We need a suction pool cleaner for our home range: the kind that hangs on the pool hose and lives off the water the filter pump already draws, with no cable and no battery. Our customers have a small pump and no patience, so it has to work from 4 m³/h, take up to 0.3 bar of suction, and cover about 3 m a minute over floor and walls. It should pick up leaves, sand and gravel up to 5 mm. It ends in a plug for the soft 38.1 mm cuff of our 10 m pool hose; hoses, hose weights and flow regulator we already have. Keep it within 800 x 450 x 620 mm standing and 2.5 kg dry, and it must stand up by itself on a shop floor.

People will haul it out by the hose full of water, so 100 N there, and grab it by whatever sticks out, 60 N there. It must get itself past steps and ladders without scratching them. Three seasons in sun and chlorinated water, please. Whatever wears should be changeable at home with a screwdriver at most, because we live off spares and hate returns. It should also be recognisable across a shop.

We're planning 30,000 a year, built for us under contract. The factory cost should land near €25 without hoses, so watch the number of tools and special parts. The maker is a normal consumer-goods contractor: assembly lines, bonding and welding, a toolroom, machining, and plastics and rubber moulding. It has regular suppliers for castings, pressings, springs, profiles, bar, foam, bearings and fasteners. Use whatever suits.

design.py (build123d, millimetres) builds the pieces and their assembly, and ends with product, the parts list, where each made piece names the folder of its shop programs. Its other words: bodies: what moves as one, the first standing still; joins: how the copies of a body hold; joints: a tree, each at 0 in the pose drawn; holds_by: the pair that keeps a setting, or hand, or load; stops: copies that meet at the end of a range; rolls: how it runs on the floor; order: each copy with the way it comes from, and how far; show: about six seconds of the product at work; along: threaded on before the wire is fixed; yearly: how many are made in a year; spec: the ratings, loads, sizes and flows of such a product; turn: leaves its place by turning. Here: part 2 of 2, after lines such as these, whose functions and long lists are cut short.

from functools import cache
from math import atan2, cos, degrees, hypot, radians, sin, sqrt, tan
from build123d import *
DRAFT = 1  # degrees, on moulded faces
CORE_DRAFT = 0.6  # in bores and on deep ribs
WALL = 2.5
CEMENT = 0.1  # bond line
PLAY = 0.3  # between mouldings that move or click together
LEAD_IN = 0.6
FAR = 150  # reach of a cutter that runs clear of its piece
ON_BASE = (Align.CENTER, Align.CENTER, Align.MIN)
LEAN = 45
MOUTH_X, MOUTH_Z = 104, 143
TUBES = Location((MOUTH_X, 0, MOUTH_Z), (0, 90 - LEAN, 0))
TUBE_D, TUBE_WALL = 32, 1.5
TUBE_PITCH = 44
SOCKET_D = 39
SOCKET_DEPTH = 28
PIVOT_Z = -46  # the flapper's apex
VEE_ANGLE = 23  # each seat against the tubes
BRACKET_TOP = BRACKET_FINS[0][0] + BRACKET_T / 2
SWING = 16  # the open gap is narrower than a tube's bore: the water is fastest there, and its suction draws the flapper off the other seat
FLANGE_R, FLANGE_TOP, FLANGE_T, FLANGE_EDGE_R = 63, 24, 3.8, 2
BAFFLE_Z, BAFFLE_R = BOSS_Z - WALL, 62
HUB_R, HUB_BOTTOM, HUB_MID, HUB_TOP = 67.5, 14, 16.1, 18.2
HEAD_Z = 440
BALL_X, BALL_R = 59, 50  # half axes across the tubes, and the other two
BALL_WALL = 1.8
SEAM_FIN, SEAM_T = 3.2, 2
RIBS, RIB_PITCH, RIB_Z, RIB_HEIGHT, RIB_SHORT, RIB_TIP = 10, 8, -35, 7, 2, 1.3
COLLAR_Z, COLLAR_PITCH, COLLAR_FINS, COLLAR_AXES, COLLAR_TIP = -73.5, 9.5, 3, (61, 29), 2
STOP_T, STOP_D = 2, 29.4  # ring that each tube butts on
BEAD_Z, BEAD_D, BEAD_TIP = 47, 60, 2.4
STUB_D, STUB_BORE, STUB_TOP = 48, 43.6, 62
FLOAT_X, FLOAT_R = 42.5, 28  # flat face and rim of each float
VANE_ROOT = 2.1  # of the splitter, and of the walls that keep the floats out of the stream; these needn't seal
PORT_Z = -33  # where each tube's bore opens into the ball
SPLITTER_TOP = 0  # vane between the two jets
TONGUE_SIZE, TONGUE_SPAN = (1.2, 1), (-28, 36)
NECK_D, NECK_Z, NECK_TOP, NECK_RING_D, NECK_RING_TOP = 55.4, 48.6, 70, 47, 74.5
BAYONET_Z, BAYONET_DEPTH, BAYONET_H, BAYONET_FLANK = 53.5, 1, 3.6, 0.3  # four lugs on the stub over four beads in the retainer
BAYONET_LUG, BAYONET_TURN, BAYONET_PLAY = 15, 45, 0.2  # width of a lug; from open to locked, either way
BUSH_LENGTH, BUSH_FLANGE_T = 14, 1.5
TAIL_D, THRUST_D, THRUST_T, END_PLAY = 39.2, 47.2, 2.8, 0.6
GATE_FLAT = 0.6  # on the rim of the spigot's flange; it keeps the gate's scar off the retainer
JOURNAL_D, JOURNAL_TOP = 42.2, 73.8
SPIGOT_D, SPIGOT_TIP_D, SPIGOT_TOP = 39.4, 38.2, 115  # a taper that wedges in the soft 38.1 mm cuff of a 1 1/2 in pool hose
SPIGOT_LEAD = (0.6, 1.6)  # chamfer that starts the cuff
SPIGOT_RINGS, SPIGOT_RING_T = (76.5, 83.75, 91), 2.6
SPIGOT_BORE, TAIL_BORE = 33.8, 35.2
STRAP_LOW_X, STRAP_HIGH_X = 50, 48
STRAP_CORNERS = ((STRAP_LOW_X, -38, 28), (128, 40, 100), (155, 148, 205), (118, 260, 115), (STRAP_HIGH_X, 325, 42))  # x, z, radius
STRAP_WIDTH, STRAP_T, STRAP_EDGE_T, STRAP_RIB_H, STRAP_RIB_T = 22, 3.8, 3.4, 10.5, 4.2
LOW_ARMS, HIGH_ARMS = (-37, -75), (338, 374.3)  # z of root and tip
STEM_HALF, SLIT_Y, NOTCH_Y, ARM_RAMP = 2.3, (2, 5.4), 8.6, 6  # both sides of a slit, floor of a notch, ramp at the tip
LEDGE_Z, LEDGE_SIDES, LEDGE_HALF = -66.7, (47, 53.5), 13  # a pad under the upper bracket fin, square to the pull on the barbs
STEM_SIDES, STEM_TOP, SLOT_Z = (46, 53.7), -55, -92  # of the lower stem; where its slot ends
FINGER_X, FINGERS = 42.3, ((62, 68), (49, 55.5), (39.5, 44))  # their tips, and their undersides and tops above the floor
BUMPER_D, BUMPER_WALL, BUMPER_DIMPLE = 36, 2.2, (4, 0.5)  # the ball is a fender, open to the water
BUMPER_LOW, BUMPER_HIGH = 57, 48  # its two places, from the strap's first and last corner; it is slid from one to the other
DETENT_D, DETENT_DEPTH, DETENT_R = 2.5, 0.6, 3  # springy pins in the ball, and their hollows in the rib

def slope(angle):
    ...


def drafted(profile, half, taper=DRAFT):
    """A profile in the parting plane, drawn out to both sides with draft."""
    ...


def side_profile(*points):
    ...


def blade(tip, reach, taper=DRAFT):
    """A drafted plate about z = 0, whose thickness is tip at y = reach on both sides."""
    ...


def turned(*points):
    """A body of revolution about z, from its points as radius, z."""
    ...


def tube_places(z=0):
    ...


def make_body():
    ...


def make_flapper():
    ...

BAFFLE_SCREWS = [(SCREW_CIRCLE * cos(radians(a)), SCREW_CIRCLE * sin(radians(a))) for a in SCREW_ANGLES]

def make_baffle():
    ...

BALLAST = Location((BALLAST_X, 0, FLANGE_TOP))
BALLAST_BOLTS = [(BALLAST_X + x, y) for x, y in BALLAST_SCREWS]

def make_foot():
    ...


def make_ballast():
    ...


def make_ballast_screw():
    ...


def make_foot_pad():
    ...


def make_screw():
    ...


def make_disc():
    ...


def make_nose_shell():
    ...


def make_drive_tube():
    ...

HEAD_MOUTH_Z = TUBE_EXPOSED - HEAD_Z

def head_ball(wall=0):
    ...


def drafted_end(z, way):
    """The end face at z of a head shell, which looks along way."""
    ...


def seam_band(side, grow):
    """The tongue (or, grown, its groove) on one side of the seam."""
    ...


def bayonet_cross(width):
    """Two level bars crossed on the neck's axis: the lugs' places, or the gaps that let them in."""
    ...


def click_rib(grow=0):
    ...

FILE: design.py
@cache
def head_skin():
    sunk, crest = STUB_D / 2 - BAYONET_DEPTH, STUB_D / 2 + BAYONET_DEPTH
    with BuildPart() as lugs:
        add(turned((sunk, BAYONET_Z - BAYONET_FLANK), (crest, BAYONET_Z + BAYONET_FLANK), (crest, BAYONET_Z + BAYONET_H - BAYONET_DEPTH), (sunk, BAYONET_Z + BAYONET_H + BAYONET_DEPTH)).rotate(Axis.Z, -BAYONET_TURN))
        add(bayonet_cross(BAYONET_LUG), mode=Mode.INTERSECT)
    with BuildPart() as necks:
        with Locations(tube_places(HEAD_MOUTH_Z - 1)):
            Cylinder(SOCKET_D / 2, -HEAD_MOUTH_Z - BALL_R / 2, align=ON_BASE, rotation=(0, 0, -90))
        with Locations((0, 0, HEAD_MOUTH_Z - 1)):
            Box(TUBE_PITCH, 2 * SEAM_T, -HEAD_MOUTH_Z - BALL_R / 2, align=ON_BASE)
        Cylinder(STUB_D / 2, STUB_TOP + 1, align=ON_BASE, rotation=(0, 0, -90))
        split(bisect_by=drafted_end(HEAD_MOUTH_Z, -1), keep=Keep.BOTTOM)
        split(bisect_by=drafted_end(STUB_TOP, 1), keep=Keep.BOTTOM)
    plates = [(COLLAR_AXES, COLLAR_Z + k * COLLAR_PITCH, COLLAR_TIP) for k in range(COLLAR_FINS)]
    plates.append(((BEAD_D / 2, BEAD_D / 2), BEAD_Z, BEAD_TIP))
    for k in range(RIBS):
        z = RIB_Z + k * RIB_PITCH
        size = sqrt(1 - (z / BALL_R) ** 2)
        plates.append(((BALL_X * size - RIB_SHORT, BALL_R * size + RIB_HEIGHT), z, RIB_TIP))
    with BuildPart() as skin:
        add(head_ball())
        add([necks.part, lugs.part, click_rib()])
        with BuildSketch(Plane.XZ):
            Ellipse(BALL_X + SEAM_FIN, BALL_R + SEAM_FIN)
            with Locations((0, BEAD_Z)):
                Rectangle(FAR, FAR, align=(Align.CENTER, Align.MIN), mode=Mode.SUBTRACT)
        extrude(amount=SEAM_T, both=True)
        # collar fins, the bead under the neck, and the ribs
        for axes, z, tip in plates:
            with BuildPart(mode=Mode.PRIVATE) as plate:
                with BuildSketch():
                    Ellipse(*axes)
                extrude(amount=WALL, both=True)
                add(blade(tip, axes[1] + 1, CORE_DRAFT), mode=Mode.INTERSECT)
            add(plate.part.moved(Pos(0, 0, z)))
        split(bisect_by=Plane.XZ, keep=Keep.BOTTOM)
    return skin.part


@cache
def head_room():
    stop_z = HEAD_MOUTH_Z + SOCKET_DEPTH
    bore_r = TUBE_D / 2 + CEMENT
    port_r = SOCKET_D / 2 - BALL_WALL
    bore = turned((0, HEAD_MOUTH_Z - 2), (bore_r + LEAD_IN, HEAD_MOUTH_Z - 2), (bore_r + LEAD_IN, HEAD_MOUTH_Z - PLAY), (bore_r, HEAD_MOUTH_Z + LEAD_IN), (bore_r, stop_z - CEMENT),
                  (STOP_D / 2, stop_z + CEMENT), (STOP_D / 2, stop_z + STOP_T), (port_r, stop_z + STOP_T + 1), (port_r, PORT_Z), (0, PORT_Z))
    with BuildPart() as splitter:
        add(blade(VANE_ROOT, BALL_R, -CORE_DRAFT).rotate(Axis.Y, 90))
        split(bisect_by=Plane((0, 0, SPLITTER_TOP), z_dir=(0, -slope(DRAFT), 1)), keep=Keep.BOTTOM)
    with BuildPart() as ball:
        add(head_ball(BALL_WALL))
        with Locations([(side * (FLOAT_X - VANE_ROOT / 2), 0, 0) for side in (-1, 1)]):
            add(blade(VANE_ROOT, BALL_R * 0.7, -CORE_DRAFT).rotate(Axis.Y, 90), mode=Mode.SUBTRACT)
        add(splitter.part, mode=Mode.SUBTRACT)
    with BuildPart() as room:
        add(ball.part)
        with Locations(tube_places()):
            add(bore.rotate(Axis.Z, -90))
        with Locations((0, 0, BALL_R * 0.7)):
            Cylinder(STUB_BORE / 2, STUB_TOP + 2 - BALL_R * 0.7, align=ON_BASE, rotation=(0, 0, -90))
        # slots for the strap: its stem passes two collar fins, its arms the first
        for fins, thickness, half in ((2, STRAP_RIB_H, STEM_HALF + PLAY), (1, STRAP_T, NOTCH_Y)):
            with BuildSketch(Plane.XZ.offset(1)):
                with Locations([(side * STRAP_HIGH_X, COLLAR_Z + (fins - 1) * COLLAR_PITCH / 2) for side in (-1, 1)]):
                    Rectangle(thickness + PLAY, (fins - 1) * COLLAR_PITCH + 2 * WALL)
            extrude(amount=-1 - half - PLAY / 2, taper=CORE_DRAFT)
    return room.part


@cache
def make_head_shell():
    with BuildPart() as shell:
        add(head_skin())
        add(head_room(), mode=Mode.SUBTRACT)
        add(seam_band(1, 0))
        add(seam_band(-1, CEMENT), mode=Mode.SUBTRACT)
    return shell.part


@cache
def make_float():
    """A lens of closed-cell foam that fills the pocket at one side of the ball; its flat face is z = 0."""
    with BuildPart() as lens:
        add(head_ball(BALL_WALL + CEMENT).rotate(Axis.Y, -90).moved(Pos(0, 0, -FLOAT_X)))
        Cone(FLOAT_R, FLOAT_R - 1, BALL_X - FLOAT_X, align=ON_BASE, mode=Mode.INTERSECT)
    return lens.part


# Swivel: the retainer comes off by an eighth of a turn, and spigot and bush lift out to be rinsed or renewed

THRUST_Z = STUB_TOP + BUSH_FLANGE_T  # the spigot's flange runs on the bush here
RETAINER_Z = THRUST_Z + THRUST_T + END_PLAY  # and under the retainer here


@cache
def make_swivel_bush():
    outer, inner, end = STUB_BORE / 2 - CEMENT / 2, (TAIL_D + PLAY) / 2, STUB_TOP - BUSH_LENGTH
    lean = BUSH_LENGTH * slope(CORE_DRAFT)
    with BuildPart() as bush:
        add(turned((inner, end), (outer - lean - LEAD_IN, end), (outer - lean, end + LEAD_IN), (outer, STUB_TOP), (THRUST_D / 2, STUB_TOP), (THRUST_D / 2, THRUST_Z),
                   (inner + lean + LEAD_IN, THRUST_Z), (inner + lean, THRUST_Z - LEAD_IN)))
    return bush.part


@cache
def make_hose_spigot():
    end, flange_top = STUB_TOP - BUSH_LENGTH, THRUST_Z + THRUST_T
    with BuildPart() as spigot:
        add(turned((TAIL_BORE / 2, end), (TAIL_D / 2 - CEMENT - LEAD_IN, end), (TAIL_D / 2 - CEMENT, end + LEAD_IN), (TAIL_D / 2 + CEMENT / 2, THRUST_Z), (THRUST_D / 2, THRUST_Z),
                   (THRUST_D / 2, flange_top), (JOURNAL_D / 2 + CEMENT, flange_top), (JOURNAL_D / 2, JOURNAL_TOP), (SPIGOT_D / 2, JOURNAL_TOP + 1), (SPIGOT_D / 2, SPIGOT_RINGS[-1] + SPIGOT_RING_T),
                   (SPIGOT_TIP_D / 2, SPIGOT_TOP - SPIGOT_LEAD[1]), (SPIGOT_TIP_D / 2 - SPIGOT_LEAD[0], SPIGOT_TOP), (SPIGOT_BORE / 2, SPIGOT_TOP)))
        roots = [e for e in spigot.edges().filter_by(GeomType.CIRCLE).filter_by_position(Axis.Z, THRUST_Z - CEMENT, flange_top + CEMENT) if e.radius < THRUST_D / 2 - 1]
        fillet(roots, 0.5)
        with BuildSketch(Plane.XZ):
            with Locations([(JOURNAL_D / 2 - SPIGOT_RING_T * 0.6, z) for z in SPIGOT_RINGS]):
                SlotOverall(SPIGOT_RING_T * 1.2, SPIGOT_RING_T)
        revolve(axis=Axis.Z)
        split(bisect_by=Plane.XZ.offset(GATE_FLAT - THRUST_D / 2), keep=Keep.TOP)
    return spigot.part


@cache
def make_swivel_retainer():
    bore, room = JOURNAL_D / 2 + PLAY, THRUST_D / 2 + PLAY
    crest = STUB_D / 2 + BAYONET_PLAY
    skirt, lean = crest + BAYONET_DEPTH, (STUB_TOP - NECK_Z) * slope(CORE_DRAFT)
    flank_z = BAYONET_Z + BAYONET_PLAY * BAYONET_FLANK / BAYONET_DEPTH - CEMENT
    with BuildPart() as beads:
        add(turned((skirt + 1, flank_z - BAYONET_H - 1), (crest + CEMENT, flank_z - BAYONET_H + BAYONET_DEPTH), (crest, flank_z), (skirt + 1, flank_z + BAYONET_FLANK * (1 + 1 / BAYONET_DEPTH))).rotate(Axis.Z, BAYONET_TURN))
        add(bayonet_cross(BAYONET_LUG + 2 * LEAD_IN).rotate(Axis.Z, BAYONET_TURN), mode=Mode.SUBTRACT)
        add([click_rib(CEMENT).rotate(Axis.Z, turn) for turn in range(0, 360, 90)], mode=Mode.SUBTRACT)
    with BuildPart() as retainer:
        add(turned((skirt + lean + PLAY, NECK_Z), (NECK_D / 2, NECK_Z), (NECK_D / 2 - 0.5, NECK_TOP), (NECK_RING_D / 2 + CEMENT, NECK_TOP + 0.5), (NECK_RING_D / 2, NECK_RING_TOP),
                   (bore, NECK_RING_TOP), (bore + CEMENT, RETAINER_Z + LEAD_IN), (bore + CEMENT + LEAD_IN, RETAINER_Z), (room - CEMENT, RETAINER_Z), (room, STUB_TOP + 1),
                   (skirt - lean / 2, STUB_TOP - PLAY), (skirt + lean / 2, NECK_Z + PLAY)))
        fillet([e for e in retainer.edges().filter_by(GeomType.CIRCLE) if abs(e.radius - NECK_D / 2 + 0.5) < 0.01], 2.2)
        fillet([e for e in retainer.edges().filter_by(GeomType.CIRCLE) if abs(e.radius - NECK_RING_D / 2) < 0.01], 1.2)
        add(beads.part)
    return retainer.part


# Bumper strap and its ball


def on_strap(corner, toward, distance):
    """The place on a straight of the strap, at a distance from one corner toward the next."""
    x, z = STRAP_CORNERS[corner][:2]
    run, rise = STRAP_CORNERS[toward][0] - x, STRAP_CORNERS[toward][1] - z
    share = distance / hypot(run, rise)
    return Location((x + share * run, 0, z + share * rise), (0, degrees(atan2(run, rise)), 0))


BUMPER_PLACES = (on_strap(0, 1, BUMPER_LOW), on_strap(-1, -2, BUMPER_HIGH))
DETENT_X = STRAP_RIB_H / 2 - DETENT_DEPTH


def strap_section(plane, grow=0):
    """A flat band with a rib on each face; x is its thickness."""
    tip, edge = STRAP_RIB_H / 2 + grow, STRAP_WIDTH / 2 + grow
    root, side, rib = STRAP_T / 2 + grow, STRAP_EDGE_T / 2 + grow, STRAP_RIB_T / 2 + grow
    with BuildSketch(plane) as section:
        with BuildLine():
            for way in (-1, 1):
                flank = [(way * side, edge - side), (way * root, rib + CEMENT), (way * (tip - rib * slope(2 * DRAFT)), rib)]
                Polyline(*flank, (way * tip, 0), *[(x, -y) for x, y in flank[::-1]])
                ThreePointArc((side, way * (edge - side)), (0, way * edge), (-side, way * (edge - side)))
        make_face()
        fillet([v for v in section.vertices() if abs(abs(v.X) - root) < 0.01], 0.8 - grow)
    return section.sketch


def on_fin(x, height):
    """z of the tube frame, where its line at x is at a height above the floor."""
    return (height - MOUTH_Z) / sin(radians(LEAN)) + x / slope(LEAN)


def level_profile(*points):
    """A profile in the tube frame, from its points as x and height above the floor."""
    return side_profile(*[(x, on_fin(x, height)) for x, height in points])


def arm_slits(arms):
    """The two slits that free the arms at one end of the strap."""
    root, tip = arms
    way = 1 if tip > root else -1
    with BuildPart() as slit:
        with BuildSketch(Plane.YZ.offset(FINGER_X - 1)) as outline:
            with Locations((sum(SLIT_Y) / 2, (root + tip + way) / 2)):
                Rectangle(SLIT_Y[1] - SLIT_Y[0], abs(tip + way - root))
            fillet([v for v in outline.vertices() if abs(v.Y - root) < 0.01], 1.6)
        extrude(amount=2 * STRAP_RIB_H, dir=(1, 0, 0), taper=CORE_DRAFT)
    return [slit.part, slit.part.mirror(Plane.XZ)]


def arm_edges(arms, notch):
    """What the arms lose at their edges: a notch for the fin, given by its corners, and a ramp at the tip."""
    root, tip = arms
    way = 1 if tip > root else -1
    with BuildPart() as edges:
        for side in (-1, 1):
            extrude(side_profile(*notch).moved(Pos(0, side * NOTCH_Y, 0)), 2 * WALL, dir=(0, side, 0))
        with BuildSketch(Plane.YZ):
            for side in (-1, 1):
                Polygon((side * (NOTCH_Y - LEAD_IN), tip), (side * (STRAP_WIDTH / 2 + CEMENT), tip - way * ARM_RAMP), (side * STRAP_WIDTH, tip), align=None)
        extrude(amount=FAR / 2, dir=(1, 0, 0))
    return edges.part


@cache
def make_bumper_strap():
    with BuildLine(Plane.XZ) as bow:
        FilletPolyline((STRAP_LOW_X, LOW_ARMS[1]), *[c[:2] for c in STRAP_CORNERS], (STRAP_HIGH_X, HIGH_ARMS[1]), radius=[c[2] for c in STRAP_CORNERS])
    shoulder_z, barb_z = BRACKET_TOP + PLAY / 2, LEDGE_Z - PLAY / 2
    sides = (STRAP_LOW_X - STRAP_T, STRAP_LOW_X + STRAP_T)
    low_notch = [(x, barb_z) for x in sides] + [(x, on_fin(x, shoulder_z)) for x in sides[::-1]]
    gap = COLLAR_TIP / 2 + COLLAR_AXES[1] * slope(CORE_DRAFT) + PLAY / 2
    high_notch = [(STRAP_HIGH_X + x * STRAP_T, HEAD_Z + COLLAR_Z + z * gap) for x, z in ((-1, -1), (1, -1), (1, 1), (-1, 1))]
    front, back = STEM_SIDES
    lean = (STEM_TOP - SLOT_Z) * slope(CORE_DRAFT)  # the stem's back bears on both fins of the drafted slot
    stem_end = HEAD_Z + COLLAR_Z + (COLLAR_FINS - 1) * COLLAR_PITCH - COLLAR_TIP / 2 - 0.5
    flank = [(STRAP_RIB_H / 2 - CEMENT, HIGH_ARMS[1] - 1), (STRAP_RIB_H / 2 - CEMENT, stem_end - ARM_RAMP), (STRAP_T / 2, stem_end)]
    with BuildPart() as strap:
        sweep(strap_section(Plane((STRAP_LOW_X, 0, LOW_ARMS[1]))), bow.wire())
        # notches and ramps of both buckles
        add([arm_edges(LOW_ARMS, low_notch), arm_edges(HIGH_ARMS, high_notch)], mode=Mode.SUBTRACT)
        # lower end: the rib stops on the bracket, and a stem with three fingers goes through its fins
        below = level_profile((FINGER_X, 0), (FAR / 2, 0), (FAR / 2, shoulder_z), (FINGER_X, shoulder_z))
        extrude(below, sum(SLIT_Y) / 2, both=True, mode=Mode.SUBTRACT)
        add(drafted(side_profile(*[(x, on_fin(x, FINGERS[-1][0])) for x in STEM_SIDES], (back + lean, STEM_TOP), (front, STEM_TOP)), STEM_HALF))
        for low, high in FINGERS:
            add(drafted(level_profile((FINGER_X + 1, low), (STRAP_LOW_X, low), (STRAP_LOW_X, high), (FINGER_X, high), (FINGER_X, low + 1)), STEM_HALF))
        # upper end: the stem goes through two collar fins and stops on the third
        add(drafted(side_profile(*[(STRAP_HIGH_X + x, z) for x, z in flank], *[(STRAP_HIGH_X - x, z) for x, z in flank[::-1]]), STEM_HALF))
        add([*arm_slits(LOW_ARMS), *arm_slits(HIGH_ARMS)], mode=Mode.SUBTRACT)
        # hollows in the rib for the ball's detent
        with Locations([place * Location((side * (DETENT_X + DETENT_R), 0, 0), (90, 0, 0)) for place in BUMPER_PLACES for side in (-1, 1)]):
            Cylinder(DETENT_R, STRAP_WIDTH, mode=Mode.SUBTRACT)
    return strap.part


@cache
def ball_half_room():
    radius = BUMPER_D / 2 - BUMPER_WALL
    with BuildPart() as room:
        Sphere(radius, rotation=(0, 90, 0))
        extrude(strap_section(Plane.XY, PLAY), BUMPER_D / 2 + 1, both=True)
        with Locations([Location((side * (DETENT_X + DETENT_D / 2 + CEMENT / 4), PLAY / 2, 0), (-90, 0, 0)) for side in (-1, 1)]):
            Cone(DETENT_D / 2, DETENT_D / 2 + radius * slope(CORE_DRAFT), radius, align=ON_BASE, mode=Mode.SUBTRACT)
    return room.part


def ball_step(side, grow):
    """The step on one side of the ball's seam: a lip, or grown, the recess for it."""
    # It is drawn as welded, without the 0.3 mm that the ultrasonic shear joint melts away
    radius = BUMPER_D / 2 - BUMPER_WALL
    with BuildPart() as step:
        with BuildSketch(Plane.XZ):
            Circle(radius + BUMPER_WALL / 2 + grow)
            Circle(radius - 5 * grow, mode=Mode.SUBTRACT)
            with Locations((side * (FAR / 2 + STRAP_RIB_H - grow), 0)):
                Rectangle(FAR, FAR, mode=Mode.INTERSECT)
        extrude(amount=side * (TONGUE_SIZE[1] + grow))
    return step.part


@cache
def make_ball_half():
    with BuildPart() as half:
        Sphere(BUMPER_D / 2, rotation=(0, 90, 0))
        split(bisect_by=Plane.XZ, keep=Keep.BOTTOM)
        add(ball_half_room(), mode=Mode.SUBTRACT)
        with Locations(Location((0, BUMPER_D / 2 - BUMPER_DIMPLE[1], 0), (-90, 0, 0))):
            Cone(BUMPER_DIMPLE[0] / 2 - PLAY, BUMPER_DIMPLE[0] / 2, BUMPER_DIMPLE[1], align=ON_BASE, mode=Mode.SUBTRACT)
        add(ball_step(1, 0))
        add(ball_step(-1, CEMENT / 2), mode=Mode.SUBTRACT)
    return half.part


if __name__ == "__main__":
    head = TUBES * Pos(0, 0, HEAD_Z)
    upper_tube, lower_tube = (TUBES * Pos(place) for place in tube_places(-SOCKET_DEPTH))
    assembly = Compound(children=[
        Location() * make_foot(),  # Foot-1
        TUBES * make_body(),  # Body-1
        TUBES * Location((0, 0, PIVOT_Z), (0, -SWING / 2, 0)) * make_flapper(),  # Flapper-1
        Location() * make_baffle(),  # Baffle plate-1
        BALLAST * make_ballast(),  # Ballast-1
        *[Location((x, y, FLANGE_TOP - FLANGE_T), (180, 0, 0)) * make_ballast_screw() for x, y in BALLAST_BOLTS],  # Ballast screw
        Location() * make_nose_shell(),  # Nose shell-1
        Location() * make_disc(),  # Pleated disc-1
        Location() * make_foot_pad(),  # Foot pad-1
        *[Location((x, y, BAFFLE_Z), (180, 0, 0)) * make_screw() for x, y in BAFFLE_SCREWS],  # Screw
        upper_tube * make_drive_tube(),  # Upper drive tube-1
        lower_tube * make_drive_tube(),  # Lower drive tube-1
        *[head * Rot(0, 0, turn) * make_head_shell() for turn in (0, 180)],  # Head shell
        *[head * Rot(0, 0, turn) * Location((FLOAT_X, 0, 0), (0, 90, 0)) * make_float() for turn in (0, 180)],  # Float
        head * make_swivel_bush(),  # Swivel bush-1
        head * make_hose_spigot(),  # Hose spigot-1
        head * make_swivel_retainer(),  # Swivel retainer-1
        TUBES * make_bumper_strap(),  # Bumper strap-1
        *[TUBES * BUMPER_PLACES[0] * Rot(0, 0, turn) * make_ball_half() for turn in (0, 180)],  # Ball half
    ])

NAVY, GREY, SKY = "#2b2a86 plastic", "#bdb9aa plastic", "#2a86b4 plastic"
UP_TUBES = [cos(radians(LEAN)), 0, sin(radians(LEAN))]
DOWN = [0, 0, -1]
BEAT, STEP = 0.25, 14  # seconds and mm for each beat of the flapper: 3.4 m a minute


def at_tubes(x, z):
    return list((TUBES * Pos(x, 0, z)).position)


def downward(angle, length):
    return [-length * cos(radians(angle)), 0, -length * sin(radians(angle))]


product = {
    "name": "Twin-tube suction pool cleaner",
    "yearly": 30000,
    # All plastics are grades stabilised for sun and pool water; the TPU is a polyether grade, hard for the flapper, the acetal a copolymer, and the foam closed-cell EPP
    "pieces": {
        "Foot": {"folder": "foot", "material": "ASA", "finish": NAVY},
        "Body": {"folder": "body", "material": "ASA", "finish": NAVY},
        "Flapper": {"folder": "flapper", "material": "TPU", "finish": GREY},
        "Baffle plate": {"folder": "baffle_plate", "material": "ASA", "finish": NAVY},
        "Ballast": {"folder": "ballast", "material": "stainless steel 316", "finish": "stainless steel"},
        "Ballast screw": {"bought": "ISO7045 M5x12", "material": "stainless steel 316"},
        "Nose shell": {"folder": "nose_shell", "material": "ASA", "finish": GREY},
        "Pleated disc": {"folder": "pleated_disc", "material": "TPU", "finish": NAVY},
        "Foot pad": {"folder": "foot_pad", "material": "TPU", "finish": NAVY},
        "Screw": {"bought": "TAPPING 3.5x13", "material": "stainless steel 316"},
        "Upper drive tube": {"folder": "drive_tube", "material": "PVC", "finish": GREY},
        "Lower drive tube": {"folder": "drive_tube", "material": "PVC", "finish": SKY},
        "Head shell": {"folder": "head_shell", "material": "ASA", "finish": GREY},
        "Float": {"folder": "float", "material": "foam", "finish": "white plastic"},
        "Swivel bush": {"folder": "swivel_bush", "material": "HDPE", "finish": "white plastic"},
        "Hose spigot": {"folder": "hose_spigot", "material": "acetal (POM)", "finish": GREY},
        "Swivel retainer": {"folder": "swivel_retainer", "material": "PP", "finish": GREY},
        "Bumper strap": {"folder": "bumper_strap", "material": "HDPE", "finish": GREY},
        "Ball half": {"folder": "ball_half", "material": "PP", "finish": GREY},
    },
    "bodies": {"frame": ["Body-1", "Foot-1"], "flapper": ["Flapper-1"], "disc": ["Pleated disc-1"], "spigot": ["Hose spigot-1"]},

    "joins": [
        ["Body-1", "Foot-1", "glue"],
        ["Nose shell-1", "Foot-1", "snap"],
        ["Nose shell-1", "Body-1", "snap"],
        ["Foot pad-1", "Baffle plate-1", "snap"],
        *[[tube, socket, "glue"] for tube in ("Upper drive tube-1", "Lower drive tube-1") for socket in ("Body-1", "Head shell-1", "Head shell-2")],
        ["Head shell-1", "Head shell-2", "glue"],
        ["Swivel retainer-1", "Head shell-1", "snap"],
        ["Swivel retainer-1", "Head shell-2", "snap"],
        ["Ball half-1", "Ball half-2", "weld"],
        ["Bumper strap-1", "Body-1", "snap"],
        ["Bumper strap-1", "Head shell-1", "snap"],
        ["Bumper strap-1", "Head shell-2", "snap"],
    ],
    # Nothing is motor driven: the water throws the flapper from seat to seat, and disc and spigot turn freely.
    # The flapper has no pin: it rocks loose in its notch
    "joints": [
        {"name": "flapper", "type": "hinge", "on": "frame", "moves": "flapper", "at": at_tubes(0, PIVOT_Z), "axis": [0, 1, 0], "range": [0, SWING], "holds_by": "load"},
        {"name": "disc", "type": "hinge", "on": "frame", "moves": "disc", "at": [0, 0, HUB_BOTTOM], "axis": [0, 0, 1]},
        {"name": "swivel", "type": "hinge", "on": "frame", "moves": "spigot", "at": at_tubes(0, HEAD_Z + THRUST_Z), "axis": UP_TUBES},
    ],
    "stops": [{"joint": "flapper", "at": at, "between": ["Flapper-1", "Body-1"]} for at in (0, SWING)],
    "order": [
        {"put": ["Foot-1"]},
        {"put": ["Ballast-1"], "from": [0, 0, 1], "travel": 70},
        {"put": ["Ballast screw-1", "Ballast screw-2"], "from": DOWN, "travel": 25},
        {"put": ["Body-1"], "from": UP_TUBES, "travel": 60},
        {"put": ["Flapper-1"], "path": [downward(60, 25), downward(LEAN + VEE_ANGLE, 100)]},
        {"put": ["Pleated disc-1"], "from": DOWN, "travel": 30},
        {"put": ["Baffle plate-1"], "from": DOWN, "travel": 80},
        {"put": [f"Screw-{k + 1}" for k in range(len(BAFFLE_SCREWS))], "from": DOWN, "travel": 25},
        {"put": ["Foot pad-1"], "from": DOWN, "travel": 30},
        {"put": ["Nose shell-1"], "from": [0, 0, 1], "travel": 110},
        {"put": ["Upper drive tube-1", "Lower drive tube-1"], "from": UP_TUBES, "travel": 40},
        {"group": "strap", "steps": [
            {"put": ["Bumper strap-1"]},
            {"put": ["Ball half-1"], "from": [0, 1, 0], "travel": 25},
            {"put": ["Ball half-2"], "from": [0, -1, 0], "travel": 25},
        ]},
        {"put": ["@strap"], "from": UP_TUBES, "travel": 45},
        {"group": "head", "steps": [
            {"put": ["Head shell-1"]},
            {"put": ["Float-1", "Float-2"], "from": [0, -1, 0], "travel": 35},
            {"put": ["Head shell-2"], "from": [0, -1, 0], "travel": 35},
            {"put": ["Swivel bush-1"], "from": UP_TUBES, "travel": 20},
            {"put": ["Hose spigot-1"], "from": UP_TUBES, "travel": 20},
            {"put": ["Swivel retainer-1"], "turn": {"at": at_tubes(0, HEAD_Z), "axis": UP_TUBES, "angle": BAYONET_TURN}, "from": UP_TUBES, "travel": 75},
        ]},
        {"put": ["@head"], "from": UP_TUBES, "travel": 45},
    ],
    # It has no wheels and doesn't roll: each beat of the flapper shoves it one step along the floor, hose end first
    "rolls": {"along": [1, 0, 0], "wheels": []},
    "show": [{"move": {"flapper": SWING * (beat % 2), "roll": STEP * beat, "disc": 5 * beat, "swivel": 15 * beat}, "seconds": BEAT} for beat in range(1, 25)],
    "spec": {
        "size": [709, 400, 548],
        "grams": 2100,
        # The 0.3 bar is suction, not pressure; at each seat one tube is shut and the other open; the bore counts from the mouth, behind the pad's channels
        "flows": [{"of": "water", "bar": 0.3, "in": [0, 0, BAFFLE_Z + 1], "out": at_tubes(0, HEAD_Z + SPIGOT_TOP - 3), "open": {"flapper": at}, "bore": 18} for at in (0, SWING)],
        "loads": [
            {"on": "Hose spigot-1", "newtons": 100, "way": UP_TUBES},  # lifted out full of water by its hose
            {"on": "Bumper strap-1", "newtons": 60, "way": downward(180 - LEAN, 1), "at": at_tubes(STRAP_CORNERS[2][0] - STRAP_RIB_H, STRAP_CORNERS[2][1])},  # its weight and the disc's suction, if it is taken by the strap
        ],
    },
}
